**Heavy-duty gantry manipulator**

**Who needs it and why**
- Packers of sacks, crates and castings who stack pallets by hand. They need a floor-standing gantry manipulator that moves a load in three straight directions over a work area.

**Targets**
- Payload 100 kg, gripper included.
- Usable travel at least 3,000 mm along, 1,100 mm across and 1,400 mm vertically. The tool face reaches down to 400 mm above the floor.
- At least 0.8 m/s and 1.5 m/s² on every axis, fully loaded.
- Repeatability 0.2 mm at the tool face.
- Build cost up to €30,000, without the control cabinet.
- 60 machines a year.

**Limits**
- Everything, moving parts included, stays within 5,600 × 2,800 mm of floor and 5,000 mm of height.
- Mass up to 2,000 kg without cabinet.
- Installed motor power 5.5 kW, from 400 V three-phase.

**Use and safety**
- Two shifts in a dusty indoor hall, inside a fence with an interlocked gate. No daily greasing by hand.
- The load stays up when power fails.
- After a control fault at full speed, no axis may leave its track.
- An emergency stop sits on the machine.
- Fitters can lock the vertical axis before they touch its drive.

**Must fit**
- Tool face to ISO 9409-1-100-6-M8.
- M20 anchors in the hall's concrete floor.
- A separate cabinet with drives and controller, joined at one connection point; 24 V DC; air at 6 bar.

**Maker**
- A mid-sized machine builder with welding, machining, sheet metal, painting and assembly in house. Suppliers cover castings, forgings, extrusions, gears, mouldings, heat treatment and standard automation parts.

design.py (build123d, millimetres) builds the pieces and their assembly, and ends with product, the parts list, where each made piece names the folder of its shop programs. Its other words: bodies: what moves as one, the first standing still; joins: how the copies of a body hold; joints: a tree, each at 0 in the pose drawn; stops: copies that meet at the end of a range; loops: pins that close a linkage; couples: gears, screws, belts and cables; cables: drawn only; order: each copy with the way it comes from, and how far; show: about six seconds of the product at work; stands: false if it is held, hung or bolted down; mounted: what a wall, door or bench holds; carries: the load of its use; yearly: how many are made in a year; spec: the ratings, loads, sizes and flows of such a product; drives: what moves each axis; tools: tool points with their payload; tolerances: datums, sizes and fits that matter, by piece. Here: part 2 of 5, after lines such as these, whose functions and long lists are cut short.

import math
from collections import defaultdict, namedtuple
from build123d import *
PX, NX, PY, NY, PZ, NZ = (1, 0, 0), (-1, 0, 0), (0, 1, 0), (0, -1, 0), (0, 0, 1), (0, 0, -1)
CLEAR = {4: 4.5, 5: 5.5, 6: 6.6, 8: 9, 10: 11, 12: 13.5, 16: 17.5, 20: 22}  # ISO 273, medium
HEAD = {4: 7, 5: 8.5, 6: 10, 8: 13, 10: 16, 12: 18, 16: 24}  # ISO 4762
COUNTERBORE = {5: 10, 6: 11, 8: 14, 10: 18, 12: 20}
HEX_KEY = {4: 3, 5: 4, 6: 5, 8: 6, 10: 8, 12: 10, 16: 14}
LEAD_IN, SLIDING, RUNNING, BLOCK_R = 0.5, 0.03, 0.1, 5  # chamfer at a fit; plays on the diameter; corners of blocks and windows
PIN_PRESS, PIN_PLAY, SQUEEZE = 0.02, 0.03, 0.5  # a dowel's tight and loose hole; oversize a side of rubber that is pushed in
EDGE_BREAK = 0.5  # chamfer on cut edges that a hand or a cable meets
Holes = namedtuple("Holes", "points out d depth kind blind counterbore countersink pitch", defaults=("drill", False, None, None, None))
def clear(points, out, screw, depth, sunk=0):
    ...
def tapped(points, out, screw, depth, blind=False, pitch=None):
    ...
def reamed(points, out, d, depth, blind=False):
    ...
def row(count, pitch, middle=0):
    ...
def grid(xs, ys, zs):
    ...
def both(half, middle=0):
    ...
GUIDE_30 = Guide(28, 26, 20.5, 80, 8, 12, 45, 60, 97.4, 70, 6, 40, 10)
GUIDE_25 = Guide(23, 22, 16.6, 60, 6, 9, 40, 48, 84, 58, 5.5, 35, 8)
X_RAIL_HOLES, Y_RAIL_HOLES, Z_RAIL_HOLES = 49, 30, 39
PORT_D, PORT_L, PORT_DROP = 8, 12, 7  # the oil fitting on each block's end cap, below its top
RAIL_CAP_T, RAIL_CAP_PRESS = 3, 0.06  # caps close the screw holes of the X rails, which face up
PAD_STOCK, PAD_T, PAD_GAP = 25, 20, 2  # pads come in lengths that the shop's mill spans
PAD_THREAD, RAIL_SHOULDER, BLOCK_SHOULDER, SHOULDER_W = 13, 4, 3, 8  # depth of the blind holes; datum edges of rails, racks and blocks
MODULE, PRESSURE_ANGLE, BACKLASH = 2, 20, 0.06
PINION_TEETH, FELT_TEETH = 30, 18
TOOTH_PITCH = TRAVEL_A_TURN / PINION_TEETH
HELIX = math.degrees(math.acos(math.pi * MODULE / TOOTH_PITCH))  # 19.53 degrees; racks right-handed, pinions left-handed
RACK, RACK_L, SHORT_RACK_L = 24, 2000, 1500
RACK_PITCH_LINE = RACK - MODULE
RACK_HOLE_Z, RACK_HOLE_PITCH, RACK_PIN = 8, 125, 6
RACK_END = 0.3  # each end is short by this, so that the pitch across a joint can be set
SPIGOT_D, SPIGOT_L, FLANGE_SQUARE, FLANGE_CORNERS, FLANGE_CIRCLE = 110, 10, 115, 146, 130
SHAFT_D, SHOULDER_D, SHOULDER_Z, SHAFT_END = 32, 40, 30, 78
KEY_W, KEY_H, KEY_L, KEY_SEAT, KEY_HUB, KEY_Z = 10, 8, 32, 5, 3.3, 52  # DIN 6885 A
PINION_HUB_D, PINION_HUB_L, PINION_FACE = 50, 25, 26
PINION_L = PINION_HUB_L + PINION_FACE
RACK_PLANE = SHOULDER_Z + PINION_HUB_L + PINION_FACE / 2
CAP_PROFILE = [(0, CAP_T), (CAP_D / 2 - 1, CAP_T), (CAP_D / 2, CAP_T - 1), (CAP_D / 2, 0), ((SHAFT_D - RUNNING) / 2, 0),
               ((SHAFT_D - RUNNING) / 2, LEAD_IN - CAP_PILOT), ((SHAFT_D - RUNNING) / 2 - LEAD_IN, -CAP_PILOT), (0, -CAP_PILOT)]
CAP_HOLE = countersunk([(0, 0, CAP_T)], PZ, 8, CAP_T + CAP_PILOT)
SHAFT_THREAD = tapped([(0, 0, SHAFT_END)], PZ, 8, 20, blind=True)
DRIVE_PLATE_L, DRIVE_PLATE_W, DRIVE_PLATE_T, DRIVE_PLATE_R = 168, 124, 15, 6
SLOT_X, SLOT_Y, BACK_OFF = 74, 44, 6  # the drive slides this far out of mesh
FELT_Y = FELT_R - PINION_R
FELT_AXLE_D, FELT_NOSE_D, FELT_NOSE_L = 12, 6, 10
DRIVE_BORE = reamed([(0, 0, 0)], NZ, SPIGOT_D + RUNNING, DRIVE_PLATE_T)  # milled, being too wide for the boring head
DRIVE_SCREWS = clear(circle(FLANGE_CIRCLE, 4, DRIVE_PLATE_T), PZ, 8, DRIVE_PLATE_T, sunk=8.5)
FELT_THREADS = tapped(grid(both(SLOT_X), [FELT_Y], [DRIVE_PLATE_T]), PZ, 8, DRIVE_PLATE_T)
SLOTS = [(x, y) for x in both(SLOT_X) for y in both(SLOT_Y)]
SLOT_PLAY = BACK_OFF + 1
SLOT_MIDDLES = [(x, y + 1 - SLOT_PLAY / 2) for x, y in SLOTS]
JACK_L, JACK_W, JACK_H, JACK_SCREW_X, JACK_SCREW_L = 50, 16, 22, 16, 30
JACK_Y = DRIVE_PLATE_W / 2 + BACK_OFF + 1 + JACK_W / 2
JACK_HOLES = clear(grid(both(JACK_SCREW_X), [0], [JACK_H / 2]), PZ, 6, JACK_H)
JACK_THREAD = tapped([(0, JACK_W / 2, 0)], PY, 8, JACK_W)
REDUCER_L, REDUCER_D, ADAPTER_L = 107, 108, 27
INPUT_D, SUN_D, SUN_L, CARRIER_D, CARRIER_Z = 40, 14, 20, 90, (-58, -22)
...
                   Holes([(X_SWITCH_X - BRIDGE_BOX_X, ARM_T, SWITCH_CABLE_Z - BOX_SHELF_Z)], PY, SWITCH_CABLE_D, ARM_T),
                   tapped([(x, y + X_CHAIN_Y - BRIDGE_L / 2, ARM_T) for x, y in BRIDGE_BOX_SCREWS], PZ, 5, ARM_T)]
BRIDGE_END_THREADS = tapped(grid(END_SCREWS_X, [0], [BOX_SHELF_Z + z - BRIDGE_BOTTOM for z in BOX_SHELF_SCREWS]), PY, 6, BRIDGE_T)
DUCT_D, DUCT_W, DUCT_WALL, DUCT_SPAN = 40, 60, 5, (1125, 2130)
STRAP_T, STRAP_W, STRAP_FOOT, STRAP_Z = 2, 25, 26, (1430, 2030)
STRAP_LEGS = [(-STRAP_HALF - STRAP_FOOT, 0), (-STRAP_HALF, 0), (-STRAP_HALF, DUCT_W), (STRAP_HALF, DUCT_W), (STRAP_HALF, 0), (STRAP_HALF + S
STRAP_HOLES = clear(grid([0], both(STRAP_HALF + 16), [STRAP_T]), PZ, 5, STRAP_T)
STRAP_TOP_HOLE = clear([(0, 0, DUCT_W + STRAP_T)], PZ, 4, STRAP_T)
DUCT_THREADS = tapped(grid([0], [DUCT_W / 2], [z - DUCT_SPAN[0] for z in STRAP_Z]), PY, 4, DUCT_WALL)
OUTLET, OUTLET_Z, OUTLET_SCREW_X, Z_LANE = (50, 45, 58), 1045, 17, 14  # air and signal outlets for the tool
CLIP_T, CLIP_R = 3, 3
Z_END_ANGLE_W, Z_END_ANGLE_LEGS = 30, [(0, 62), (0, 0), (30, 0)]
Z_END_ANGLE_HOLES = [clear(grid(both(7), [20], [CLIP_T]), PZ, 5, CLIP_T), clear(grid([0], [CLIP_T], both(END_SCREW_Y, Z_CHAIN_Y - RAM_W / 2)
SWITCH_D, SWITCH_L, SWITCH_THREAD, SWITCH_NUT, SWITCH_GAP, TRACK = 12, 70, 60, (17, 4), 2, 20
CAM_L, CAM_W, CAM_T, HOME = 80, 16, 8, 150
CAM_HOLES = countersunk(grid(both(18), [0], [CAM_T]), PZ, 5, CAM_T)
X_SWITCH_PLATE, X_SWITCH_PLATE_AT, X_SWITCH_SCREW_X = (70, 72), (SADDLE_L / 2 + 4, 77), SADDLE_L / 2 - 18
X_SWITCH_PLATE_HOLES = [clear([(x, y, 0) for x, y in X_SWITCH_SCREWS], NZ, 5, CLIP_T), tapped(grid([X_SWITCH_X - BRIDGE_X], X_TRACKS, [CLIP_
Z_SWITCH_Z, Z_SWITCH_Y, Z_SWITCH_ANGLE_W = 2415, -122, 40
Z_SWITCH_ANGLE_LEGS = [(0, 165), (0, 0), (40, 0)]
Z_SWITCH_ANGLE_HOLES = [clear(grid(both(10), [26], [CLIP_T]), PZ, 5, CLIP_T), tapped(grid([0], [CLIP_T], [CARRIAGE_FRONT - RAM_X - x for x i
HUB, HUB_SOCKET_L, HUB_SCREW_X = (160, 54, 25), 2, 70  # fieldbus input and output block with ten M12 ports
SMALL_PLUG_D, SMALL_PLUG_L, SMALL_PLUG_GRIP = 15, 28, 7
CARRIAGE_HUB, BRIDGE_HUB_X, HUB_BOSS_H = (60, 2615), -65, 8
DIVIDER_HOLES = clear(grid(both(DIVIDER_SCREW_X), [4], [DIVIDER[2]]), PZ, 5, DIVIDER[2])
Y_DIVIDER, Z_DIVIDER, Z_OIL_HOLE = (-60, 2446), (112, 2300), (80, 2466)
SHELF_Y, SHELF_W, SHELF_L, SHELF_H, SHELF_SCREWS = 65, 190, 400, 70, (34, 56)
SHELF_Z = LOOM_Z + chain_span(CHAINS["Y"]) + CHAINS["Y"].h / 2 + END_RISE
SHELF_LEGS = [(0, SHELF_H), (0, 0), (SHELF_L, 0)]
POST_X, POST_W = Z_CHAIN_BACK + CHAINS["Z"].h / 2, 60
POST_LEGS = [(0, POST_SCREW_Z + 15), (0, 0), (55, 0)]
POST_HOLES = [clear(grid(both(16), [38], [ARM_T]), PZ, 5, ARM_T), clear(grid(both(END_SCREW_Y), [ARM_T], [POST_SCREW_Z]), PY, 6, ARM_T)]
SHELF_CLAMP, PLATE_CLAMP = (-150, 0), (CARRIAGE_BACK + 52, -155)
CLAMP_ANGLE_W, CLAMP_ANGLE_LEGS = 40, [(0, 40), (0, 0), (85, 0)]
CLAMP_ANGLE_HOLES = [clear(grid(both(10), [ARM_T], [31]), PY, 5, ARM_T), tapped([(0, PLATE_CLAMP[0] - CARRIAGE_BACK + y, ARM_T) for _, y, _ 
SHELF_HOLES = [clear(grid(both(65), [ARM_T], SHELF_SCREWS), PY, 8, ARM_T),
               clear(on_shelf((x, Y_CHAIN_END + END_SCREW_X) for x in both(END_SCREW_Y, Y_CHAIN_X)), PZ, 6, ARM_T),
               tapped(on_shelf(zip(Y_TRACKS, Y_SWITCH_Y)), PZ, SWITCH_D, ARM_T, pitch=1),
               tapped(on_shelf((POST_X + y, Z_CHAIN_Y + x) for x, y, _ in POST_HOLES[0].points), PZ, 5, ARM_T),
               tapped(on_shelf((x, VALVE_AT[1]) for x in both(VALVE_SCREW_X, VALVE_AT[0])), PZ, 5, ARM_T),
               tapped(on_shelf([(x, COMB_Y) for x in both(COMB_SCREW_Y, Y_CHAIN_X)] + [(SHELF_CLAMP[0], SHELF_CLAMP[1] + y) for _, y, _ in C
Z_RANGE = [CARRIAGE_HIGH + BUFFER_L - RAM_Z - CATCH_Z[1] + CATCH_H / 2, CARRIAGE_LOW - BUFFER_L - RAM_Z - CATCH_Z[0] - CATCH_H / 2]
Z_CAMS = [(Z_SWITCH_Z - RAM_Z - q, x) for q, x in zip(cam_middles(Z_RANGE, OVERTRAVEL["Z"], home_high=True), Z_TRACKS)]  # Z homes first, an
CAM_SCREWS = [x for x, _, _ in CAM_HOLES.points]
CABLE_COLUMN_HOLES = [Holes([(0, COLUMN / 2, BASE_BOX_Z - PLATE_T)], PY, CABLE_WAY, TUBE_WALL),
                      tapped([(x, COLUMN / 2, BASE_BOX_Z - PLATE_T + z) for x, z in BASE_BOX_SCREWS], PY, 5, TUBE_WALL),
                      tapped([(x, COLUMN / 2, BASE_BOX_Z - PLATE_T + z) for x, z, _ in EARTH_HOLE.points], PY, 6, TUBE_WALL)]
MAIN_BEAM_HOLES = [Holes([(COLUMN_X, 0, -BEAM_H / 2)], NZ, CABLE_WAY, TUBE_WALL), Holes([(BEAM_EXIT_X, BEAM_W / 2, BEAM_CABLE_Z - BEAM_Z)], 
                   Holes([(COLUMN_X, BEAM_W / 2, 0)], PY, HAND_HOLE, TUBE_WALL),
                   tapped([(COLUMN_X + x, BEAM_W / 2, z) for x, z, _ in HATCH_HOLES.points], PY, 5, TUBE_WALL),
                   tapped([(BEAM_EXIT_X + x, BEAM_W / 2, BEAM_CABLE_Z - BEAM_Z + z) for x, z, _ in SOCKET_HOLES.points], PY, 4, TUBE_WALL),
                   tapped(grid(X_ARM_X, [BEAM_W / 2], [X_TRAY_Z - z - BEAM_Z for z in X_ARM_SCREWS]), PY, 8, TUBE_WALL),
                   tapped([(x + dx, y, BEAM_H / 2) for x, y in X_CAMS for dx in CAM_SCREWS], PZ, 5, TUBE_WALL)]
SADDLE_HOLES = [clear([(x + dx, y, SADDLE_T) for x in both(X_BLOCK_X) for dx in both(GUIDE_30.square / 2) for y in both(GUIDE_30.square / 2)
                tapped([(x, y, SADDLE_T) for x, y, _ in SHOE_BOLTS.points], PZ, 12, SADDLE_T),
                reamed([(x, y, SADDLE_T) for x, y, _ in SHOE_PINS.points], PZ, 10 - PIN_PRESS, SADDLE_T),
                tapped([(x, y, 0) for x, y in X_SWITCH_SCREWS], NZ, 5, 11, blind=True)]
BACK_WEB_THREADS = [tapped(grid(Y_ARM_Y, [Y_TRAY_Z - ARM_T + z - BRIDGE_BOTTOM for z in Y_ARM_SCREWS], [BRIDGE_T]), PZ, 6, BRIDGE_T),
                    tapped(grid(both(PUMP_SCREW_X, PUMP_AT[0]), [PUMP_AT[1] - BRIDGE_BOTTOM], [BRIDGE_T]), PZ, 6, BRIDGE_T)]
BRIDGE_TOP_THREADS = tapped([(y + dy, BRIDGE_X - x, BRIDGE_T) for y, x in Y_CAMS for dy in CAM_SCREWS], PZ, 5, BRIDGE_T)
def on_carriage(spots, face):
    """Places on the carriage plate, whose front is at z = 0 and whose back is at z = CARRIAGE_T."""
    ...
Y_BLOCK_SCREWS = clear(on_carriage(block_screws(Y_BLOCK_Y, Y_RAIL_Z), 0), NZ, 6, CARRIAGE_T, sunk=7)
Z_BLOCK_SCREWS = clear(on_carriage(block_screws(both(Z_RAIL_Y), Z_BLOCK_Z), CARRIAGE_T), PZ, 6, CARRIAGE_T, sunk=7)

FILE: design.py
STRIKER_HOLES = clear(on_carriage([(y + x, z) for y, z in STRIKERS for x, _, _ in STRIKER_THREADS.points], 0), NZ, 8, CARRIAGE_T, sunk=9)
Z_BUFFER_THREADS = [tapped([(0, z - CARRIAGE_LOW, CARRIAGE_T / 2)], out, BUFFER_THREAD, BUFFER_STUD + 2, blind=True) for z, out in ((CARRIAGE_LOW, NY), (CARRIAGE_HIGH, PY))]
CARRIAGE_SEATS = [(Z_BLOCK_DATUM, CARRIAGE_FAR - BAR), (Z_BLOCK_DATUM - SHOULDER_W, CARRIAGE_NEAR + BAR)]  # milled into the front, from the shoulder to each rib's land
BAR_SEATS = tapped(on_carriage([(y, BAR_Z + x) for y in BAR_Y for x, _, _ in BAR_HOLES.points], -BLOCK_SHOULDER), NZ, 8, CARRIAGE_T + BLOCK_SHOULDER)
LOCK_SEAT = tapped(on_carriage([(0, LOCK_Z)], CARRIAGE_T), PZ, LOCK_THREAD, CARRIAGE_T, pitch=LOCK_PITCH)
CARRIAGE_HOLES = [
    Y_BLOCK_SCREWS, Z_BLOCK_SCREWS, STRIKER_HOLES, reamed(on_carriage(STRIKERS, CARRIAGE_T), PZ, STOP_PIN + PIN_PLAY, CARRIAGE_T), Holes(on_carriage([Z_OIL_HOLE], CARRIAGE_T), PZ, 9, CARRIAGE_T),
    tapped(on_carriage([(Y_DRIVE[0] + x, Y_DRIVE[1] + y) for x, y in SLOTS] + [(Z_DRIVE[0] + y, Z_DRIVE[1] + x) for x, y in SLOTS], 0), NZ, 8, 17, blind=True),
    tapped(on_carriage([(y, Y_DRIVE[1] - JACK_Y) for y in both(JACK_SCREW_X, Y_DRIVE[0])] + [(Z_DRIVE[0] - JACK_Y, z) for z in both(JACK_SCREW_X, Z_DRIVE[1])]
                       + [(y, z + dz) for y, z in Z_PUSHERS for dz in both(JACK_SCREW_X)], 0), NZ, 6, 13, blind=True),
    tapped(on_carriage([(y + dy, z) for y, z in Y_PUSHERS for dy in both(JACK_SCREW_X)], CARRIAGE_T), PZ, 6, 13, blind=True),
    tapped(on_carriage([(Z_SWITCH_Y - y, Z_SWITCH_Z + x) for x, y, _ in Z_SWITCH_ANGLE_HOLES[0].points]
                       + [(Z_DIVIDER[0] + y, Z_DIVIDER[1] + x) for x, y, _ in DIVIDER_HOLES.points], 0), NZ, 5, 12, blind=True),
    tapped(on_carriage([(SHELF_Y - x, SHELF_Z + z) for x, _, z in SHELF_HOLES[0].points], CARRIAGE_T), PZ, 8, 17, blind=True),
    tapped(on_carriage([(y, CARRIAGE_HUB[1]) for y in both(HUB_SCREW_X, CARRIAGE_HUB[0])] + [(Y_DIVIDER[0] + x, Y_DIVIDER[1] + y) for x, y, _ in DIVIDER_HOLES.points]
                       + [(PLATE_CLAMP[1] + x, SHELF_Z + z) for x, _, z in CLAMP_ANGLE_HOLES[0].points], CARRIAGE_T), PZ, 5, 12, blind=True)]
# Openings: middle, length, width, corner radius. Y pinion, its felt pinion, Z reducer, its oil line, cables
CARRIAGE_WINDOWS = [((y, z - CARRIAGE_LOW), length, width, r) for y, z, length, width, r in (
    (Y_DRIVE[0], Y_DRIVE[1] - BACK_OFF / 2, 72, 72 + BACK_OFF, 36),
    (Y_DRIVE[0] + SLOT_X, Y_DRIVE[1] - FELT_Y - BACK_OFF / 2, 45, 45 + BACK_OFF, 22.5),
    (Z_DRIVE[0] - BACK_OFF / 2, Z_DRIVE[1], FLANGE_SQUARE + 4 + BACK_OFF, FLANGE_SQUARE + 4, 12),
    (Z_DRIVE[0] - FELT_Y - BACK_OFF / 2, Z_DRIVE[1] - SLOT_X, 14 + BACK_OFF, 14, 7),
    (*CABLE_HOLE, CABLE_HOLE_D, CABLE_HOLE_D, CABLE_HOLE_D / 2))]

DUCT_X = Z_CHAIN_X - RAM_X
Z_END_ANGLE_X = DUCT_X + CHAINS["Z"].h / 2 + END_RISE
Z_RACK_SCREWS, Z_RACK_PIN = (grid([RIB_X], [-RAM_W / 2 - RACK_HOLE_Z], [Z_RACK_START + x for x, _, _ in holes.points]) for holes in rack_holes(RACK_L))
CATCH_SEATS = reamed(grid([RAM_D / 2], [0], CATCH_Z), PX, STOP_PIN - PIN_PRESS, RAM_BACK_WALL)
LOCK_STEPS = range(math.ceil(Z_RANGE[0] / LOCK_HOLE_PITCH), math.floor(Z_RANGE[1] / LOCK_HOLE_PITCH) + 1)
RAM_HOLES = [
    tapped(grid([RAM_D / 2], both(Z_RAIL_Y), row(Z_RAIL_HOLES, GUIDE_25.pitch, Z_RAIL_MIDDLE)), PX, 6, RAM_BACK_WALL),
    tapped([(RAM_D / 2, y, z + x) for z in CATCH_Z for x, y, _ in CATCH_HOLES.points], PX, 8, RAM_BACK_WALL), CATCH_SEATS,
    Holes([(RAM_D / 2, 0, LOCK_Z - RAM_Z - k * LOCK_HOLE_PITCH) for k in LOCK_STEPS], PX, LOCK_HOLE, RAM_BACK_WALL),
    tapped(Z_RACK_SCREWS, PX, 6, RAM_RIB), Holes(Z_RACK_PIN, PX, RACK_PIN, RAM_RIB, "ream"),
    tapped([(x, -RAM_W / 2, z + dz) for z, x in Z_CAMS for dz in CAM_SCREWS], NY, 5, RAM_SIDE_THREAD, blind=True),
    tapped([(DUCT_X + y, RAM_W / 2, z - RAM_Z) for z in STRAP_Z for _, y, _ in STRAP_HOLES.points]
           + [(Z_END_ANGLE_X + y, RAM_W / 2, Z_CHAIN_END - END_SCREW_X + x - RAM_Z) for x, y, _ in Z_END_ANGLE_HOLES[0].points]
           + [(x, RAM_W / 2, OUTLET_Z - RAM_Z) for x in both(OUTLET_SCREW_X, DUCT_X)], PY, 5, RAM_SIDE_THREAD, blind=True),
    tapped([(x, y, 0) for x, y in RAM_CORNERS], NZ, 10, 29, blind=True), tapped([(x, y, RAM_L) for x, y in RAM_CORNERS], PZ, 8, 18, blind=True),
    reamed([(x, y, 0) for x, y in RAM_PIN_SPOTS], NZ, RAM_PIN - PIN_PRESS, 13, blind=True)]

# Bent sheets: legs, thickness, inside radius, length along the bends, holes
SHEETS = {
    "X tray": (X_TRAY_LEGS, TRAY_T, TRAY_R, X_TRAY_SPAN[1] - X_TRAY_SPAN[0], [X_TRAY_HOLES]),
    "Y tray": (Y_TRAY_LEGS, TRAY_T, TRAY_R, Y_TRAY_SPAN[1] - Y_TRAY_SPAN[0], [Y_TRAY_HOLES, JACK_WAYS]),
    "X tray arm": (X_ARM_LEGS, ARM_T, ARM_R, ARM_W, [X_ARM_HOLES]),
    "Y tray arm": (Y_ARM_LEGS, ARM_T, ARM_R, ARM_W, [Y_ARM_HOLES]),
    "Bridge near end": (BRIDGE_END_LEGS, BRIDGE_T, BRIDGE_BEND_R, BRIDGE_INSIDE, []),
    "Bridge far end": (BRIDGE_END_LEGS, BRIDGE_T, BRIDGE_BEND_R, BRIDGE_INSIDE, [BRIDGE_END_THREADS]),
    "Box shelf": (BOX_SHELF_LEGS, ARM_T, ARM_R, BRIDGE_BOX[0], BOX_SHELF_HOLES),
    "Cover": (COVER_LEGS, COVER_T, COVER_R, COVER_H, COVER_HOLES),
    "Chain shelf": (SHELF_LEGS, ARM_T, ARM_R, SHELF_W, SHELF_HOLES),
    "Chain post": (POST_LEGS, ARM_T, ARM_R, POST_W, POST_HOLES),
    "Clamp angle": (CLAMP_ANGLE_LEGS, ARM_T, ARM_R, CLAMP_ANGLE_W, CLAMP_ANGLE_HOLES),
    "Z switch angle": (Z_SWITCH_ANGLE_LEGS, CLIP_T, CLIP_R, Z_SWITCH_ANGLE_W, Z_SWITCH_ANGLE_HOLES),
    "Duct strap": (STRAP_LEGS, STRAP_T, TRAY_R, STRAP_W, [STRAP_HOLES, STRAP_TOP_HOLE]),
    "Chain angle": (Z_END_ANGLE_LEGS, CLIP_T, CLIP_R, Z_END_ANGLE_W, Z_END_ANGLE_HOLES)}


# ---------------------------------------------------------------- Features that many pieces share

STANDING, HANGING = (Align.CENTER, Align.CENTER, Align.MIN), (Align.CENTER, Align.CENTER, Align.MAX)


def facing(point, out):
    return Location(Plane(point, z_dir=out))


def drill(*sets):
    for holes in sets:
        with Locations(*[facing(point, holes.out) for point in holes.points]):
            Cylinder(holes.d / 2, holes.depth, align=HANGING, mode=Mode.SUBTRACT)
            if holes.counterbore:
                Cylinder(holes.counterbore[0] / 2, holes.counterbore[1], align=HANGING, mode=Mode.SUBTRACT)
            if holes.countersink:
                Cone(holes.d / 2, holes.countersink / 2, (holes.countersink - holes.d) / 2, align=HANGING, mode=Mode.SUBTRACT)


def turned(profile, mode=Mode.ADD):
    """Revolves a list of (radius, z) about z."""
    with BuildSketch(Plane.XZ) as section:
        Polygon(*profile, align=None)
    revolve(section.sketch, Axis.Z, mode=mode)


def rod(d, low, high, mode=Mode.ADD):
    with Locations((0, 0, low)):
        Cylinder(d / 2, high - low, align=STANDING, mode=mode)


def hex_socket(across, top, depth):
    with BuildSketch(Plane.XY.offset(top)) as socket:
        RegularPolygon(across / 2, 6, major_radius=False)
    extrude(socket.sketch, -depth, mode=Mode.SUBTRACT)


def tube(plane, w, h, wall):
    """A cold-formed hollow section, EN 10219."""
    with BuildSketch(plane) as section:
        RectangleRounded(w, h, 2 * wall)
        RectangleRounded(w - 2 * wall, h - 2 * wall, wall, mode=Mode.SUBTRACT)
    return section.sketch


def bent(legs, t, r):
    """The section of a bent sheet in the y-z plane: the legs trace its underside, and the metal lies to their left."""
    corners = [Vector(point) for point in legs]
    ways = [(b - a).normalized() for a, b in zip(corners, corners[1:])]
    lefts = [Vector(-way.Y, way.X) for way in ways]
    upper = [point + (a + b) * t / (1 + a.dot(b)) for point, a, b in zip(corners, lefts[:1] + lefts, lefts + lefts[-1:])]
    with BuildSketch(Plane.YZ) as section:
        Polygon(*corners, *upper[::-1], align=None)
        for k in range(1, len(legs) - 1):
            outer, inner = (corners[k], upper[k]) if ways[k].dot(lefts[k - 1]) > 0 else (upper[k], corners[k])
            fillet(section.vertices().sort_by_distance(inner)[0], r)
            fillet(section.vertices().sort_by_distance(outer)[0], r + t)
    return section.sketch


def helix_twist(teeth, face):
    return -math.degrees(face * math.tan(math.radians(HELIX))) * 2 * math.pi / (teeth * TOOTH_PITCH)


def helical_teeth(teeth, face):
    """A left-handed involute wheel from z = 0, where its first tooth points along x."""
    r = teeth * TOOTH_PITCH / 2 / math.pi
    pressure = math.atan(math.tan(math.radians(PRESSURE_ANGLE)) / math.cos(math.radians(HELIX)))
    base, root = r * math.cos(pressure), r - 1.25 * MODULE
    radii = [base + (r + MODULE - base) * k / 4 for k in range(5)]
    involute = lambda angle: math.tan(angle) - angle
    half = [math.pi / 2 / teeth - BACKLASH / 2 / r + involute(pressure) - involute(math.acos(base / radius)) for radius in radii]
    polar = lambda radius, angle: (radius * math.cos(angle), radius * math.sin(angle))
    with BuildSketch() as wheel:
        with BuildLine():
            for k in range(teeth):
                middle = 2 * math.pi * k / teeth
                rising = [polar(radius, middle - h) for radius, h in zip(radii, half)]
                falling = [polar(radius, middle + h) for radius, h in zip(radii, half)][::-1]
                Line(polar(root, middle - half[0]), rising[0])
                Spline(rising)
                ThreePointArc(rising[-1], polar(radii[-1], middle), falling[0])
                Spline(falling)
                Polyline(falling[-1], polar(root, middle + half[0]), polar(root, middle + 2 * math.pi / teeth - half[0]))
        make_face()
    return Solid.extrude_linear_with_rotation(wheel.face(), (0, 0, 0), (0, 0, face), helix_twist(teeth, face))


def square_flange(low, high):
    with BuildSketch(Plane.XY.offset(low)) as flange:
        Rectangle(FLANGE_SQUARE, FLANGE_SQUARE)
        Circle(FLANGE_CORNERS / 2, mode=Mode.INTERSECT)
    extrude(flange.sketch, high - low)


def key_seat():
    with BuildSketch(Plane.YZ.offset(SHAFT_D / 2)) as seat:
        with Locations((0, KEY_Z)):
            SlotOverall(KEY_L, KEY_W, rotation=90)
    extrude(seat.sketch, -KEY_SEAT, mode=Mode.SUBTRACT)


# ---------------------------------------------------------------- Pieces of the frame


def make_foot_plate():
    with BuildPart() as plate:
        with BuildSketch():
            RectangleRounded(FOOT, FOOT, FOOT_R)
        extrude(amount=PLATE_T)
        chamfer(plate.edges().group_by(Axis.Z)[-1], EDGE_BREAK)
        drill(ANCHOR_HOLES, LEVEL_THREADS)
    return plate.part


def make_column(holes=()):
    with BuildPart() as column:
        extrude(tube(Plane.XY, COLUMN, COLUMN, TUBE_WALL), COLUMN_L)
        drill(*holes)
    return column.part


def make_cable_column():
    return make_column(CABLE_COLUMN_HOLES)


def make_gusset():
    with BuildPart() as gusset:
        with BuildSketch():  # the heel is snipped to clear the column's weld
            Polygon((GUSSET_T, 0), (GUSSET_W, 0), *GUSSET_SLOPE, (0, GUSSET_H), (0, GUSSET_T), align=None)
        extrude(amount=GUSSET_T)
        chamfer(gusset.edges().sort_by(SortBy.LENGTH)[-2:], EDGE_BREAK)  # both sides of the slope
    return gusset.part


def make_column_cap(holes=(CAP_BOLTS, CAP_PINS)):
    with BuildPart() as plate:
        with BuildSketch():
            RectangleRounded(CAP_L, CAP_W, CAP_R)
            Circle(CAP_OPENING / 2, mode=Mode.SUBTRACT)  # cable way and vent
        extrude(amount=PLATE_T)
        chamfer([edge for face in plate.faces().filter_by(Plane.XY) for edge in face.outer_wire().edges()], EDGE_BREAK)
        drill(*holes)
    return plate.part


def make_beam_seat():
    return make_column_cap(SEAT_HOLES)


def make_main_beam(holes=MAIN_BEAM_HOLES):
    with BuildPart() as beam:
        extrude(tube(Plane.YZ, BEAM_W, BEAM_H, TUBE_WALL), BEAM_L / 2, both=True)
        drill(*holes)
    return beam.part


def make_auxiliary_beam():
    return make_main_beam([BEAM_VENT])


def make_beam_cap():
    with BuildPart() as cap:
        with BuildSketch():
            RectangleRounded(BEAM_W, BEAM_H, 2 * TUBE_WALL)
        extrude(amount=BEAM_CAP_T)
    return cap.part


def make_end_tie():
    with BuildPart() as tie:
        extrude(tube(Plane.YZ, TIE_W, TIE_H, TIE_WALL), TIE_L / 2, both=True)
        drill(TIE_VENT)
    return tie.part


def make_hatch():
    with BuildPart() as hatch:
        with BuildSketch():
            RectangleRounded(*HATCH, BLOCK_R)
        extrude(amount=HATCH_T)
        drill(HATCH_HOLES)
    return hatch.part


def pad(sizes):
    top = PAD_T + RAIL_SHOULDER
    with BuildPart() as bar:
        with BuildSketch(Plane.YZ):
            Polygon((sizes.low, 0), (sizes.high, 0), (sizes.high, PAD_T), (sizes.datum, PAD_T), (sizes.datum, top), (sizes.low, top), align=None)
        extrude(amount=(sizes.pitch - PAD_GAP) / 2, both=True)
        drill(sizes.holes)
    return bar.part


def make_x_rail_pad():
    return pad(X_RAIL_PADS)


def make_x_rack_bar():
    return pad(X_RACK_PADS)


def make_x_stop_pad():
    with BuildPart() as bar:
        Box(X_STOP_L, X_STOP_PAD_W, PAD_T, align=(Align.MAX, Align.CENTER, Align.MIN))
        drill(*X_STOP_PAD_HOLES)
    return bar.part


def make_x_stop():
    with BuildPart() as stop:
        Box(X_STOP_L, X_STOP_W, X_STOP_H, align=(Align.MAX, Align.CENTER, Align.MIN))
        chamfer(stop.edges().group_by(Axis.Z)[-1], STOP_BEVEL)
        drill(X_STOP_HOLES, X_STOP_PIN, X_STOP_BORE)
    return stop.part

def make_switch_cam():
    with BuildPart() as cam:
        Box(CAM_L, CAM_W, CAM_T, align=STANDING)
        drill(CAM_HOLES)
    return cam.part


def bracket(legs, t, r, length, holes):
    with BuildPart() as sheet:
        extrude(bent(legs, t, r), length / 2, both=True)
        drill(*holes)
    return sheet.part


def large_sheet(legs, t, r, length, holes):
    """A bent sheet that is too large to tumble: both ends and both lips are chamfered."""
    with BuildPart() as sheet:
        extrude(bent(legs, t, r), length / 2, both=True)
        lips = [edge for y, z in (legs[0], legs[-1]) for edge in sheet.edges().sort_by_distance((0, y, z))[:2]]
        chamfer([*sheet.edges().filter_by(Plane.YZ), *lips], EDGE_BREAK)
        drill(*holes)
    return sheet.part


def make_x_tray():
    return large_sheet(*SHEETS["X tray"])


def make_x_tray_arm():
    return bracket(*SHEETS["X tray arm"])


# ---------------------------------------------------------------- Pieces of the bridge


def make_saddle():
    with BuildPart() as saddle:
        with BuildSketch():
            RectangleRounded(SADDLE_L, SADDLE_W, SADDLE_R)
        extrude(amount=SADDLE_T)
        chamfer(saddle.edges().filter_by(Plane.XY), EDGE_BREAK)
        with BuildSketch(Plane.XZ.offset(-SADDLE_DATUM)):  # the outline's chamfer runs on over both ends of the shoulder
            with Locations((0, -BLOCK_SHOULDER / 2)):
                Trapezoid(SADDLE_L - 2 * EDGE_BREAK, BLOCK_SHOULDER, 45, rotation=180)
        extrude(amount=SHOULDER_W)
        drill(*SADDLE_HOLES)
    return saddle.part


def make_x_switch_plate():
    with BuildPart() as plate:
        with BuildSketch():
            with Locations(X_SWITCH_PLATE_AT):
                RectangleRounded(*X_SWITCH_PLATE, BLOCK_R)
        extrude(amount=CLIP_T)
        drill(*X_SWITCH_PLATE_HOLES)
    return plate.part


def make_far_shoe(near=False):
    """The notch makes room for the X drive. Only the far shoe is dowelled: the near saddle follows its rail before it is bolted tight."""
    with BuildPart() as shoe:
        with BuildSketch() as outline:
            Polygon((-SADDLE_L / 2, -SHOE_INBOARD), (BRIDGE_W / 2, -SHOE_INBOARD), (BRIDGE_W / 2, -SHOE_NOTCH), (SADDLE_L / 2, -SHOE_NOTCH),
                    (SADDLE_L / 2, SADDLE_W / 2), (-SADDLE_L / 2, SADDLE_W / 2), align=None)
            fillet(outline.vertices(), SADDLE_R)
        extrude(amount=SHOE_T)
        chamfer(shoe.edges().filter_by(Plane.XY), EDGE_BREAK)
        drill(SHOE_BOLTS)
        if near:
            mirror(about=Plane.XZ, mode=Mode.REPLACE)
        else:
            drill(SHOE_PINS)
    return shoe.part


def make_near_shoe():
    return make_far_shoe(near=True)


def make_bridge_front(holes=(), outside=0):
    with BuildPart() as web:
        with BuildSketch() as outline:
            end, knee = BRIDGE_L / 2, BRIDGE_H - BRIDGE_SLOPE
            Polygon((-end, 0), (end, 0), (end, knee), (end - BRIDGE_SLOPE, BRIDGE_H), (BRIDGE_SLOPE - end, BRIDGE_H), (-end, knee), align=None)
            fillet(outline.vertices().sort_by(Axis.Y)[2:], BRIDGE_BEND_R + BRIDGE_T)
        extrude(amount=BRIDGE_T)
        chamfer(web.faces().sort_by(Axis.Z)[outside].edges(), EDGE_BREAK)
        drill(*holes)
    return web.part


def make_bridge_back():
    return make_bridge_front(BACK_WEB_THREADS, outside=-1)


def make_bridge_bottom():
    with BuildPart() as flange:
        Box(BRIDGE_L - 2 * BRIDGE_T, BRIDGE_INSIDE, BRIDGE_T, align=STANDING)
    return flange.part


def make_bridge_top():
    with BuildPart() as flange:
        Box(BRIDGE_TOP_L, BRIDGE_INSIDE, BRIDGE_T, align=STANDING)
        drill(BRIDGE_TOP_THREADS)
    return flange.part


def make_bridge_near_end():
    with BuildPart() as end:
        add(bracket(*SHEETS["Bridge near end"]))
        chamfer(end.edges().sort_by_distance((0, *BRIDGE_END_LEGS[0]))[0], EDGE_BREAK)  # the one edge that isn't welded
    return end.part


def make_bridge_far_end():
    return bracket(*SHEETS["Bridge far end"])


def make_diaphragm():
    with BuildPart() as plate:
        with BuildSketch() as outline:
            Rectangle(BRIDGE_INSIDE, BRIDGE_H - 2 * BRIDGE_T)
            chamfer(outline.vertices(), DIAPHRAGM_SNIP)
            Circle(DIAPHRAGM_HOLE / 2, mode=Mode.SUBTRACT)
        extrude(amount=BRIDGE_T)
    return plate.part


def hanger_outline():
    """A fork; a drive goes into it from below."""
    with BuildSketch() as outline:
        ear = HANGER_EAR_W - HANGER_HALF
        Polygon((-HANGER_HALF, -HANGER_LOW), (-HANGER_FORK, -HANGER_LOW), (-HANGER_FORK, HANGER_ARCH), (HANGER_FORK, HANGER_ARCH), (HANGER_FORK, -HANGER_LOW),
                (HANGER_HALF, -HANGER_LOW), (HANGER_HALF, HANGER_TOP), (ear, HANGER_TOP), (ear, HANGER_EAR), (-HANGER_HALF, HANGER_EAR), align=None)
        fillet(outline.vertices().sort_by(Axis.X)[2:-2], DRIVE_PLATE_R)
    return outline.sketch


def make_drive_hanger(mirrored=False):
    """It is welded to the back of the bridge; its seat is at z = 0."""
    with BuildPart() as hanger:
        extrude(hanger_outline(), -HANGER_T)
        with Locations((-HANGER_HALF, -HANGER_LOW)):
            Box(HANGER_LAND, HANGER_LOW + HANGER_EAR, HANGER_STOCK - HANGER_T, align=(Align.MIN, Align.MIN, Align.MIN))
        drill(*HANGER_HOLES)
        if mirrored:
            mirror(about=Plane.YZ, mode=Mode.REPLACE)
    return hanger.part


def make_far_hanger():
    return make_drive_hanger(mirrored=True)


def brace(length, width, tip):
    """A triangle with blunt tips; its right angle is at the origin."""
    with BuildPart() as plate:
        with BuildSketch():
            Polygon((0, 0), (length, 0), (length, BRACE_TIP), (tip, width), (0, width), align=None)
        extrude(amount=BRACE_T)
    return plate.part


def make_hanger_gusset():
    return brace(BRACE_L, BRACE_W, CHEEK_L)


def make_hanger_cheek():
    return brace(CHEEK_L, HANGER_LOW + HANGER_TOP - BRACE_T, BRACE_TIP)


def make_y_rail_pad():
    return pad(Y_RAIL_PADS)


def make_y_rack_pad():
    return pad(Y_RACK_PADS)


def make_y_stop_pad():
    with BuildPart() as plate:
        Box(Y_STOP_L, Y_STOP_H, Y_STOP_PAD_T, align=(Align.MAX, Align.CENTER, Align.MIN))
        drill(*Y_STOP_PAD_HOLES)
    return plate.part


def make_y_stop():
    """Its shock absorber lies above the rack at the near end, and below it at the far end."""
    with BuildPart() as stop:
        Box(Y_STOP_L, Y_STOP_H, Y_STOP_T, align=(Align.MAX, Align.CENTER, Align.MIN))
        chamfer(stop.edges().group_by(Axis.Z)[-1], STOP_BEVEL)
        drill(Y_STOP_HOLES, Y_STOP_PINS, Y_STOP_BORE)
    return stop.part


def make_y_tray():
    return large_sheet(*SHEETS["Y tray"])


def make_y_tray_arm():
    return bracket(*SHEETS["Y tray arm"])


def make_box_shelf():
    return large_sheet(*SHEETS["Box shelf"])


# ---------------------------------------------------------------- Pieces of the drives


def make_drive_plate():
    with BuildPart() as plate:
        with BuildSketch():
            RectangleRounded(DRIVE_PLATE_L, DRIVE_PLATE_W, DRIVE_PLATE_R)
            with Locations(*SLOT_MIDDLES):
                SlotCenterToCenter(SLOT_PLAY, CLEAR[8], rotation=90, mode=Mode.SUBTRACT)
        extrude(amount=DRIVE_PLATE_T)
        drill(DRIVE_BORE, DRIVE_SCREWS, FELT_THREADS)
    return plate.part


def make_jack_block():
    with BuildPart() as block:
        Box(JACK_L, JACK_W, JACK_H)
        drill(JACK_HOLES, JACK_THREAD)
    return block.part


def make_pinion_cap():
    with BuildPart() as cap:
        turned(CAP_PROFILE)
        drill(CAP_HOLE)
    return cap.part


def make_pinion_shaft():
    with BuildPart() as shaft:
        turned(PINION_SHAFT_PROFILE)
        key_seat()
        drill(SHAFT_THREAD)
    return shaft.part


def make_bearing_housing():
    with BuildPart() as housing:
        turned(HOUSING_PROFILE)
        square_flange(-HOUSING_FLANGE_T, 0)
        turned(HOUSING_BORE, Mode.SUBTRACT)
        drill(*HOUSING_THREADS)
    return housing.part


def make_bearing_cover():
    with BuildPart() as cover:
        with BuildSketch():
            Circle(HOUSING_D / 2)
            Circle(HOUSING_THROAT / 2, mode=Mode.SUBTRACT)
        extrude(amount=BEARING_COVER_T)
        drill(BEARING_COVER_HOLES)
    return cover.part


def make_bearing_spacer():
    with BuildPart() as spacer:
        turned(SPACER_PROFILE)
        rod(HOUSING_THROAT, 0, SPACER_L, Mode.SUBTRACT)
    return spacer.part


def make_cross_shaft():
    with BuildPart() as shaft:
        turned(CROSS_SHAFT_PROFILE)
        rod(CROSS_SHAFT_D - 2 * CROSS_SHAFT_WALL, 0, CROSS_SHAFT_L, Mode.SUBTRACT)
    return shaft.part


# ---------------------------------------------------------------- Pieces of the carriage


def make_carriage_plate():
    with BuildPart() as plate:
        with BuildSketch(Plane.XY.offset(-BLOCK_SHOULDER)):
            with Locations((CARRIAGE_NEAR, 0)):
                RectangleRounded(CARRIAGE_FAR - CARRIAGE_NEAR, CARRIAGE_HIGH - CARRIAGE_LOW, CARRIAGE_R, align=Align.MIN)
            for middle, length, width, r in CARRIAGE_WINDOWS:
                with Locations(middle):
                    if length == width == 2 * r:
                        Circle(r, mode=Mode.SUBTRACT)
                    elif min(length, width) == 2 * r:
                        SlotOverall(max(length, width), 2 * r, rotation=90 * (width > length), mode=Mode.SUBTRACT)
                    else:
                        RectangleRounded(length, width, r, mode=Mode.SUBTRACT)
        extrude(amount=CARRIAGE_T + BLOCK_SHOULDER)
        front, *_, back = plate.faces().sort_by(Axis.Z)
        chamfer(front.outer_wire().edges() + back.edges(), EDGE_BREAK)
        for wall, land in CARRIAGE_SEATS:
            with Locations(((wall + land) / 2, 0, 0)):
                Box(abs(wall - land), CARRIAGE_HIGH - CARRIAGE_LOW, BLOCK_SHOULDER, align=(Align.CENTER, Align.MIN, Align.MAX), mode=Mode.SUBTRACT)
        with BuildSketch(Plane.XZ.offset(CARRIAGE_LOW - Y_BLOCK_DATUM)):  # the outline's chamfer runs on over both ends of the shoulder
            with Locations(((CARRIAGE_NEAR + CARRIAGE_FAR) / 2, CARRIAGE_T + BLOCK_SHOULDER / 2)):
                Trapezoid(CARRIAGE_FAR - CARRIAGE_NEAR - 2 * EDGE_BREAK, BLOCK_SHOULDER, 45)
        extrude(amount=SHOULDER_W)
        drill(*CARRIAGE_HOLES, *Z_BUFFER_THREADS, BAR_SEATS, LOCK_SEAT)
    return plate.part


def make_striker():
    with BuildPart() as bar:
        Box(STRIKER_L, STRIKER_H, STRIKER_T, align=STANDING)
        drill(STRIKER_THREADS, STRIKER_PIN)
    return bar.part


def make_cover_bar():
    with BuildPart() as bar:
        Box(BAR_L, BAR, BAR_D, align=STANDING)
        drill(BAR_HOLES, BAR_THREADS, BAR_PINS)
    return bar.part


def hook_slots():
    """Slots that lead in from an edge along x, and then up to the pins; x points down, and y into the sheet."""
    with BuildSketch() as slots:
        for x, _, _ in BAR_PINS.points:
            with Locations((x + HOOK_LIFT / 2, HOOK_IN)):
                SlotCenterToCenter(HOOK_LIFT, HOOK_SLOT)
            with Locations((x + HOOK_LIFT, 0)):
                SlotCenterToCenter(2 * HOOK_IN, HOOK_SLOT, rotation=90)
    return slots.sketch


def make_cover():
    with BuildPart() as cover:
        add(large_sheet(*SHEETS["Cover"]))
        extrude(Plane((0, 0, COVER_D), PX, PY) * hook_slots(), COVER_W, both=True, mode=Mode.SUBTRACT)
    return cover.part


def make_cover_lid():
    half = COVER_W / 2 - COVER_T
    notch = (CARRIAGE_NEAR + CARRIAGE_FAR) / 2 - COVER_NOTCH_Y
    with BuildPart() as lid:
        with BuildSketch() as outline:
            Polygon((-half, COVER_T), (half, COVER_T), (half, LID_D), (notch, LID_D), (notch, COVER_D - COVER_NOTCH_D), (-half, COVER_D - COVER_NOTCH_D), align=None)
            fillet(outline.vertices().group_by(Axis.Y)[0], COVER_R)
            fillet(outline.vertices().sort_by_distance((notch, COVER_D - COVER_NOTCH_D))[0], BLOCK_R)
        extrude(amount=COVER_T)
        chamfer(lid.edges().filter_by(Plane.XY).filter_by(lambda edge: edge.bounding_box().min.Y > COVER_T + 2 * COVER_R), EDGE_BREAK)  # the edges that aren't welded
    return lid.part


def make_chain_shelf():
    return large_sheet(*SHEETS["Chain shelf"])


def make_chain_post():
    return bracket(*SHEETS["Chain post"])


def make_clamp_angle():
    return bracket(*SHEETS["Clamp angle"])


def make_z_switch_angle():
    return bracket(*SHEETS["Z switch angle"])


# ---------------------------------------------------------------- Pieces of the ram


def ram_section():
    """The extrusion: a thick back with a shoulder for the rails, a boss in each corner, and a rib for the rack."""
    with BuildSketch() as section:
        RectangleRounded(RAM_D, RAM_W, RAM_R)
        with Locations((RIB_X, -RAM_W / 2)):
            Rectangle(RAM_RIB, RAM_RIB, align=Align.MAX)
        with Locations((RAM_D / 2, Z_DATUM)):
            Rectangle(RAIL_SHOULDER, SHOULDER_W, align=Align.MIN)
            Rectangle(*RELIEF, align=Align.MAX, mode=Mode.SUBTRACT)
        with BuildSketch(mode=Mode.SUBTRACT) as hollow:
            with Locations(((RAM_WALL - RAM_BACK_WALL) / 2, 0)):
                Rectangle(RAM_D - RAM_WALL - RAM_BACK_WALL, RAM_W - 2 * RAM_WALL)
            with Locations(*RAM_CORNERS):
                Rectangle(RAM_BOSS, RAM_BOSS, mode=Mode.SUBTRACT)
            fillet(hollow.vertices(), RAM_R)
    return section.sketch


def make_ram():
    with BuildPart() as ram:
        extrude(ram_section(), RAM_L)
        chamfer([edge for face in ram.faces().filter_by(Plane.XY) for edge in face.outer_wire().edges()], EDGE_BREAK)
        drill(*RAM_HOLES)
    return ram.part


def make_catch():
    with BuildPart() as catch:
        Box(CATCH_H, CATCH_W, CATCH_L, align=STANDING)
        drill(CATCH_HOLES, CATCH_PIN)
    return catch.part


def make_ram_cap():
    with BuildPart() as cap:
        with BuildSketch():
            RectangleRounded(RAM_D, RAM_W, RAM_R)
        extrude(amount=RAM_CAP_T)
        drill(RAM_CAP_HOLES)
    return cap.part


def make_ram_foot():
    with BuildPart() as foot:
        with BuildSketch():
            RectangleRounded(RAM_FOOT_D, RAM_FOOT_W, RAM_FOOT_R)
            Circle(TOOL_BORE / 2, mode=Mode.SUBTRACT)
        extrude(amount=RAM_FOOT_T)
        drill(*RAM_FOOT_HOLES)
    return foot.part


def make_tool_flange():
    """Its face is ISO 9409-1-100-6-M8."""
    with BuildPart() as flange:
        turned(TOOL_PROFILE)
        turned(TOOL_HOLLOW, Mode.SUBTRACT)
        with BuildSketch():
            with Locations(TOOL_SLOT_AT):
                SlotOverall(TOOL_SLOT_L, TOOL_SLOT_W, rotation=90)
        extrude(amount=-TOOL_PIN_DEPTH, mode=Mode.SUBTRACT)
        chamfer(flange.edges(Select.LAST).group_by(Axis.Z)[-1], LEAD_IN)
        drill(TOOL_PIN, *TOOL_HOLES)
    return flange.part


def make_cable_duct():
    with BuildPart() as duct:
        with BuildSketch():
            Rectangle(DUCT_D, DUCT_W)
            Rectangle(DUCT_D - 2 * DUCT_WALL, DUCT_W - 2 * DUCT_WALL, mode=Mode.SUBTRACT)
        extrude(amount=DUCT_SPAN[1] - DUCT_SPAN[0])
        chamfer(duct.edges().filter_by(Plane.XY), EDGE_BREAK)
        drill(DUCT_THREADS)
    return duct.part


def make_duct_strap():
    return bracket(*SHEETS["Duct strap"])


def make_chain_angle():
    return bracket(*SHEETS["Chain angle"])


# ---------------------------------------------------------------- Bought: guides and drives


def rail_section(guide, play):
    w, waist, h = guide.w / 2 + play, guide.waist / 2 + play, guide.h
    with BuildSketch(Plane.YZ) as section:
        Polygon((0, -play), (w, -play), (w, 0.45 * h), (waist, 0.58 * h), (waist, 0.68 * h), (w, 0.8 * h), (w, 0.95 * h + play), (w - 0.05 * h, h + play), (0, h + play), align=None)
        mirror(about=Plane.YZ)
    return section.sketch


def rail_holes(guide, count):
    return Holes(grid(row(count, guide.pitch), [0], [guide.h]), PZ, guide.screw + 1, guide.h, counterbore=(COUNTERBORE[guide.screw], guide.sunk))


def block_threads(guide):
    return tapped(grid(both(guide.square / 2), both(guide.square / 2), [guide.height]), PZ, guide.screw, guide.deep, blind=True)


def make_rail(guide, count):
    with BuildPart() as rail:
        extrude(rail_section(guide, 0), count * guide.pitch / 2, both=True)
        drill(rail_holes(guide, count))
    return rail.part


def make_guide_block(guide):
    with BuildPart() as block:
        with Locations((0, 0, guide.gap)):
            Box(guide.steel_l, guide.block_w, guide.height - guide.gap, align=STANDING)
        chamfer(block.edges().filter_by(Axis.X).group_by(Axis.Z)[-1], 0.8)
        with Locations((0, 0, guide.gap)):  # end caps with the wipers
            Box(guide.block_l, guide.block_w - 2, guide.height - guide.gap - 2, align=STANDING)
        extrude(rail_section(guide, 0.15), guide.block_l, both=True, mode=Mode.SUBTRACT)
        with Locations(facing((guide.block_l / 2, 0, guide.height - PORT_DROP), PX)):
            Cylinder(PORT_D / 2, PORT_L, align=STANDING)
        drill(block_threads(guide))
    return block.part


def make_rail_cap():
    with BuildPart() as cap:
        rod(COUNTERBORE[GUIDE_30.screw] + RAIL_CAP_PRESS, -RAIL_CAP_T, 0)
        chamfer(cap.edges().group_by(Axis.Z)[0], LEAD_IN)
    return cap.part


def make_rack(length=RACK_L):
    """Both ends are cut along a gap, so that racks follow each other without a step in the pitch."""
    lean = math.tan(math.radians(HELIX))
    flank = math.tan(math.radians(PRESSURE_ANGLE)) / math.cos(math.radians(HELIX))
    depth, side = 1.25 * MODULE, RACK / 2
    root, mouth = TOOTH_PITCH / 4 - depth * flank, TOOTH_PITCH / 4 + depth * flank
    with BuildPart() as rack:
        with BuildSketch():
            first, last = RACK_END, length - RACK_END
            Polygon((first - side * lean, -side), (last - side * lean, -side), (last + side * lean, side), (first + side * lean, side), align=None)
        extrude(amount=RACK)
        with BuildSketch(Plane.XZ.offset(RACK)):
            with Locations(*[(k * TOOTH_PITCH - RACK * lean, RACK_PITCH_LINE) for k in range(round(length / TOOTH_PITCH) + 1)]):
                Polygon((-root, -depth), (root, -depth), (mouth, depth), (-mouth, depth), align=None)
        extrude(amount=3 * RACK, dir=Vector(lean, 1, 0).normalized(), mode=Mode.SUBTRACT)
        drill(*rack_holes(length))
    return rack.part


def make_short_rack():
    return make_rack(SHORT_RACK_L)


def make_pinion():
    with BuildPart() as pinion:
        add(helical_teeth(PINION_TEETH, PINION_FACE))
        turned([(0, 0), (0, -PINION_HUB_L), (PINION_HUB_D / 2 - 1, -PINION_HUB_L), (PINION_HUB_D / 2, 1 - PINION_HUB_L), (PINION_HUB_D / 2, 0)])
        drill(reamed([(0, 0, -PINION_HUB_L)], NZ, SHAFT_D, PINION_L), reamed([(0, 0, PINION_FACE)], PZ, SHAFT_D, PINION_FACE))
        with Locations((0, 0, -PINION_HUB_L)):
            Box(SHAFT_D / 2 + KEY_HUB, KEY_W, PINION_L, align=(Align.MIN, Align.CENTER, Align.MIN), mode=Mode.SUBTRACT)
    return pinion.part


def motor_inside(axis):
    """From the flange's face: the housing's end, and the two ends of the windings."""
    end = ENCODER_L - MOTOR_L[axis]
    return end, end + 2 * MOTOR_END_WALL + BRAKE_L * (axis == "Z"), -2 * MOTOR_END_WALL


def plug_socket(z):
    with Locations(facing((0, -ENCODER_D / 2 + 3, z), NY)):
        Cylinder(PLUG_THREAD / 2, SOCKET_REACH - ENCODER_D / 2 + 3, align=STANDING)


def make_motor_housing(axis):
    end, _, _ = motor_inside(axis)
    with BuildPart() as housing:
        with BuildSketch():
            RectangleRounded(MOTOR, MOTOR, 6)
        extrude(amount=end)
        with BuildSketch(Plane.XY.offset(-MOTOR_FLANGE_T)):  # the corners are cut back for the screws
            with GridLocations(MOTOR, MOTOR, 2, 2):
                RectangleRounded(36, 36, 8)
        extrude(amount=end, mode=Mode.SUBTRACT)
        rod(MOTOR_SPIGOT, 0, 3)
        plug_socket(-POWER_PLUG_Z)
        rod(ENCODER_D, end + MOTOR_END_WALL, -MOTOR_END_WALL, Mode.SUBTRACT)
        rod(ROTOR_JOURNAL + RUNNING, end, 3, Mode.SUBTRACT)
        drill(MOTOR_SCREWS)
    return housing.part


def make_motor_stator(axis):
    _, back, front = motor_inside(axis)
    with BuildPart() as stator:
        rod(ENCODER_D, back, front)
        rod(ROTOR_D + 1, back, front, Mode.SUBTRACT)
    return stator.part


def make_motor_rotor(axis):
    end, back, front = motor_inside(axis)
    with BuildPart() as rotor:
        rod(MOTOR_SHAFT_D, 0, MOTOR_SHAFT_L)
        chamfer(rotor.edges().group_by(Axis.Z)[-1], LEAD_IN)
        rod(ROTOR_JOURNAL, end - 10, 3)
        rod(ROTOR_JOURNAL + 8, end + MOTOR_END_WALL + RUNNING, -MOTOR_END_WALL - RUNNING)
        rod(ROTOR_D, back, front)
    return rotor.part


def make_motor_brake():
    with BuildPart() as brake:
        rod(ENCODER_D, 0, BRAKE_L)
        rod(ROTOR_JOURNAL + 9, 0, BRAKE_L, Mode.SUBTRACT)
    return brake.part


def make_motor_encoder():
    with BuildPart() as encoder:
        rod(ENCODER_D, -ENCODER_L, 0)
        fillet(encoder.edges().group_by(Axis.Z)[0], 4)
        plug_socket(-ENCODER_L / 2)
        rod(ROTOR_JOURNAL + 1, -12, 0, Mode.SUBTRACT)
    return encoder.part


def plug_shell(d, length):
    turned([(0, 0), (d / 2, 0), (d / 2, 0.4 * length), (0.42 * d, 0.4 * length), (0.42 * d, 0.75 * length), (0.3 * d, length), (0, length)])


def make_motor_plug():
    with BuildPart() as plug:
        plug_shell(PLUG_D, PLUG_L)
        rod(PLUG_THREAD, 0, PLUG_GRIP, Mode.SUBTRACT)
    return plug.part


def make_sensor_plug():
    with BuildPart() as plug:
        plug_shell(SMALL_PLUG_D, SMALL_PLUG_L)
        rod(SWITCH_D, -SMALL_PLUG_GRIP, 0)
    return plug.part

def motor_adapter(reach):
    """The input side of a reducer, from the motor's face at z = 0."""
    with BuildPart() as adapter:
        with BuildSketch():
            RectangleRounded(MOTOR, MOTOR, 6)
        extrude(amount=ADAPTER_L)
        rod(REDUCER_D, ADAPTER_L, reach)
        rod(MOTOR_SPIGOT, 0, 4, Mode.SUBTRACT)
        rod(INPUT_D + RUNNING, 0, reach, Mode.SUBTRACT)
        drill(ADAPTER_THREADS, Holes([(14.5, MOTOR / 2, 15)], PY, 8, MOTOR / 2))  # the key reaches the hub's screw here
    return adapter.part


def clamp_slit(d, x, z, length, screw):
    """A slit toward +x in a hub, and the screw that draws it shut."""
    with Locations((d / 4, 0, z)):
        Box(d / 2, 2, length, mode=Mode.SUBTRACT)
    with Locations(facing((x, 1.25 * screw, z), PY)):
        Cylinder(HEAD[screw] / 2 + 0.5, d / 2, align=STANDING, mode=Mode.SUBTRACT)
        Cylinder(HEAD[screw] / 2, screw, align=STANDING)
        Cylinder(screw / 2, 3 * screw, align=HANGING)


def make_reducer_case():
    with BuildPart() as case:
        with Locations((0, 0, -REDUCER_L)):
            add(motor_adapter(REDUCER_L - HOUSING_FLANGE_T))
        square_flange(-HOUSING_FLANGE_T, 0)
        rod(SPIGOT_D - SLIDING, 0, SPIGOT_L)
        chamfer(case.edges().group_by(Axis.Z)[-1], 1)
        rod(CARRIER_D + RUNNING, CARRIER_Z[0] - RUNNING, CARRIER_Z[1] + RUNNING, Mode.SUBTRACT)
        rod(SHOULDER_D + RUNNING, CARRIER_Z[1], SPIGOT_L, Mode.SUBTRACT)
        drill(REDUCER_THREADS)
    return case.part


def make_reducer_input(reach):
    """The clamping hub for the motor's shaft, and the first gear."""
    with BuildPart() as hub:
        rod(INPUT_D, 6, reach)
        rod(SUN_D, reach, reach + SUN_L)
        drill(reamed([(0, 0, 6)], NZ, MOTOR_SHAFT_D, MOTOR_SHAFT_L - 4))
        clamp_slit(INPUT_D, 14.5, 15, 18, 4)
    return hub.part


def make_reducer_output():
    with BuildPart() as output:
        rod(SHAFT_D, SHOULDER_Z, SHAFT_END)
        chamfer(output.edges().group_by(Axis.Z)[-1], 1)
        rod(SHOULDER_D, CARRIER_Z[1], SHOULDER_Z)
        rod(CARRIER_D, *CARRIER_Z)
        rod(SUN_D + 1, CARRIER_Z[0], CARRIER_Z[0] + SUN_L, Mode.SUBTRACT)
        key_seat()
        drill(SHAFT_THREAD)
    return output.part


def make_tee_case():
    with BuildPart() as case:
        square_flange(-2 * TEE_HALF, 0)
        rod(SPIGOT_D - SLIDING, -2 * TEE_HALF - SPIGOT_L, SPIGOT_L)
        chamfer(case.edges().group_by(Axis.Z)[-1], 1)
        with Locations(TEE_MOTOR):
            add(motor_adapter(TEE_REACH - FLANGE_SQUARE / 2))
            rod(SUN_D + 1, 0, TEE_REACH, Mode.SUBTRACT)
        rod(CARRIER_D + 1, -TEE_HALF - SUN_L - RUNNING, -TEE_HALF + SUN_L + RUNNING, Mode.SUBTRACT)
        rod(SHOULDER_D + RUNNING, -2 * TEE_HALF - SPIGOT_L, SPIGOT_L, Mode.SUBTRACT)
        drill(REDUCER_THREADS)
    return case.part


def make_tee_output():
    with BuildPart() as output:
        rod(SHAFT_D, -2 * TEE_HALF - SHAFT_END, SHAFT_END)
        chamfer(output.edges().filter_by(GeomType.CIRCLE), 1)
        rod(SHOULDER_D, -2 * TEE_HALF - SHOULDER_Z, SHOULDER_Z)
        rod(CARRIER_D - SUN_L, *both(SUN_L, -TEE_HALF))
        rod(CARRIER_D, -TEE_HALF + SUN_D / 2 + RUNNING, -TEE_HALF + SUN_L)  # the crown wheel
    return output.part


def make_coupling():
    """Two slit clamping hubs and a pack of diaphragms."""
    with BuildPart() as coupling:
        rod(COUPLING_D - 24, *both(COUPLING_L / 2))
        chamfer(coupling.edges().filter_by(GeomType.CIRCLE), 1)
        for z in both(10):
            rod(COUPLING_D, *both(5, z))
        for side in (-1, 1):
            drill(reamed([(0, 0, side * COUPLING_L / 2)], (0, 0, side), SHAFT_D, COUPLING_GRIP))
            clamp_slit(COUPLING_D - 24, 26, side * (COUPLING_L / 2 - 15), 30, 10)
    return coupling.part


def make_bearing_inner_ring():
    with BuildPart() as ring:
        rod(BEARING_INNER, 0, BEARING_W)
        rod(BEARING_BORE, 0, BEARING_W, Mode.SUBTRACT)
        chamfer(ring.edges().filter_by(GeomType.CIRCLE).sort_by(SortBy.RADIUS)[:2], 1)
    return ring.part


def make_bearing_outer_ring():
    with BuildPart() as ring:
        rod(BEARING_D, 0, BEARING_W)
        chamfer(ring.edges().filter_by(GeomType.CIRCLE), 1)
        for z in (0, BEARING_W - 0.5):  # the seals lie back
            rod(BEARING_OUTER, z, z + 0.5, Mode.SUBTRACT)
        rod(BEARING_INNER + RUNNING, 0, BEARING_W, Mode.SUBTRACT)
    return ring.part


def make_felt_pinion():
    with BuildPart() as pinion:
        add(helical_teeth(FELT_TEETH, RACK))
        Hole((FELT_AXLE_D + RUNNING) / 2)
    return pinion.part


def make_felt_axle():
    """Oil comes in at its nose and runs along it into the felt."""
    back, front = both(RACK / 2 + RUNNING, RACK_PLANE)
    with BuildPart() as axle:
        rod(FELT_NOSE_D, -FELT_NOSE_L, 0)
        rod(8, 0, DRIVE_PLATE_T)
        rod(FELT_AXLE_D, DRIVE_PLATE_T, front)
        rod(FELT_AXLE_D + 4, back - 3, back)
        rod(FELT_AXLE_D + 4, front, front + 4)
        hex_socket(HEX_KEY[6], front + 4, 4)
        rod(2.5, -FELT_NOSE_L, RACK_PLANE, Mode.SUBTRACT)
        drill(Holes([(FELT_AXLE_D / 2, 0, RACK_PLANE - 2)], PX, 2, FELT_AXLE_D))
    return axle.part


def make_buffer():
    """A hollow barrel of elastomer on a steel base."""
    with BuildPart() as buffer:
        with BuildSketch(Plane.XZ):
            with BuildLine():
                flank = ThreePointArc((BUFFER_END_D / 2, BUFFER_BASE), (BUFFER_D / 2, (BUFFER_BASE + BUFFER_L) / 2), (BUFFER_END_D / 2, BUFFER_L))
                Polyline(flank @ 1, (BUFFER_END_D / 4, BUFFER_L), (BUFFER_END_D / 4, BUFFER_BASE), flank @ 0)
            make_face()
        revolve(axis=Axis.Z)
        rod(BUFFER_END_D + 2 * BUFFER_BASE, 0, BUFFER_BASE)
        rod(BUFFER_THREAD, -BUFFER_STUD, 0)
    return buffer.part


def make_shock_absorber():
    """The threaded tube; the stop's face is at z = 0."""
    with BuildPart() as body:
        rod(DAMPER_D, DAMPER_NOSE - DAMPER_L, DAMPER_NOSE)
        chamfer(body.edges().filter_by(GeomType.CIRCLE), 1)
        rod(DAMPER_ROD, DAMPER_PISTON[1], DAMPER_NOSE, Mode.SUBTRACT)
        rod(DAMPER_PISTON_D, DAMPER_PISTON[0] - DAMPER_STROKE, DAMPER_PISTON[1], Mode.SUBTRACT)
    return body.part


def make_shock_absorber_rod():
    with BuildPart() as plunger:
        rod(DAMPER_BUTTON[0], DAMPER_NOSE + DAMPER_STROKE, DAMPER_REACH)
        chamfer(plunger.edges().group_by(Axis.Z)[-1], 1)
        rod(DAMPER_ROD, DAMPER_PISTON[1], DAMPER_NOSE + DAMPER_STROKE)
        rod(DAMPER_PISTON_D, *DAMPER_PISTON)
    return plunger.part


def make_lock_body():
    """Its head bears on the plate at z = 0, and its nose spans the gap to the ram."""
    with BuildPart() as body:
        add(make_ring_nut(LOCK_STEM + RUNNING, *LOCK_HEAD))
        rod(LOCK_THREAD, -CARRIAGE_T, 0)
        rod(LOCK_NOSE_D, -LOCK_REACH, -CARRIAGE_T)
        rod(LOCK_PIN + RUNNING, -LOCK_REACH, 0, Mode.SUBTRACT)
        rod(LOCK_COLLAR[0] + RUNNING, -LOCK_COLLAR[1] - LOCK_STROKE, 0, Mode.SUBTRACT)
    return body.part


def make_lock_pin():
    knob = LOCK_HEAD[1] + LOCK_STROKE
    with BuildPart() as pin:
        rod(LOCK_KNOB[0], knob, knob + LOCK_KNOB[1])
        fillet(pin.edges().group_by(Axis.Z)[-1], BLOCK_R)
        rod(LOCK_STEM, 0, knob)
        rod(LOCK_COLLAR[0], -LOCK_COLLAR[1], 0)
        rod(LOCK_PIN, -LOCK_REACH, -LOCK_COLLAR[1])
        chamfer(pin.edges().group_by(Axis.Z)[0], 1)
    return pin.part


# ---------------------------------------------------------------- Bought: cable chains. A link runs along x and bends toward z


def link_eyes(chain):
    """The outer plates at x = 0; the slot in them limits the bend."""
    for y in (chain.w / 2, LINK_PLATE - chain.w / 2):
        with BuildSketch(Plane.XZ.offset(-y)) as plate:
            Circle(chain.h / 2)
            Rectangle(chain.h / 2 + 1, chain.h, align=(Align.MIN, Align.CENTER))
            Circle((LINK_PIN + RUNNING) / 2, mode=Mode.SUBTRACT)
            SlotArc(Edge.make_circle(chain.h / 2 - PEG_INSET, start_angle=-chain.turn - PEG_PLAY, end_angle=PEG_PLAY), LINK_PEG + RUNNING, mode=Mode.SUBTRACT)
        extrude(plate.sketch, LINK_PLATE)
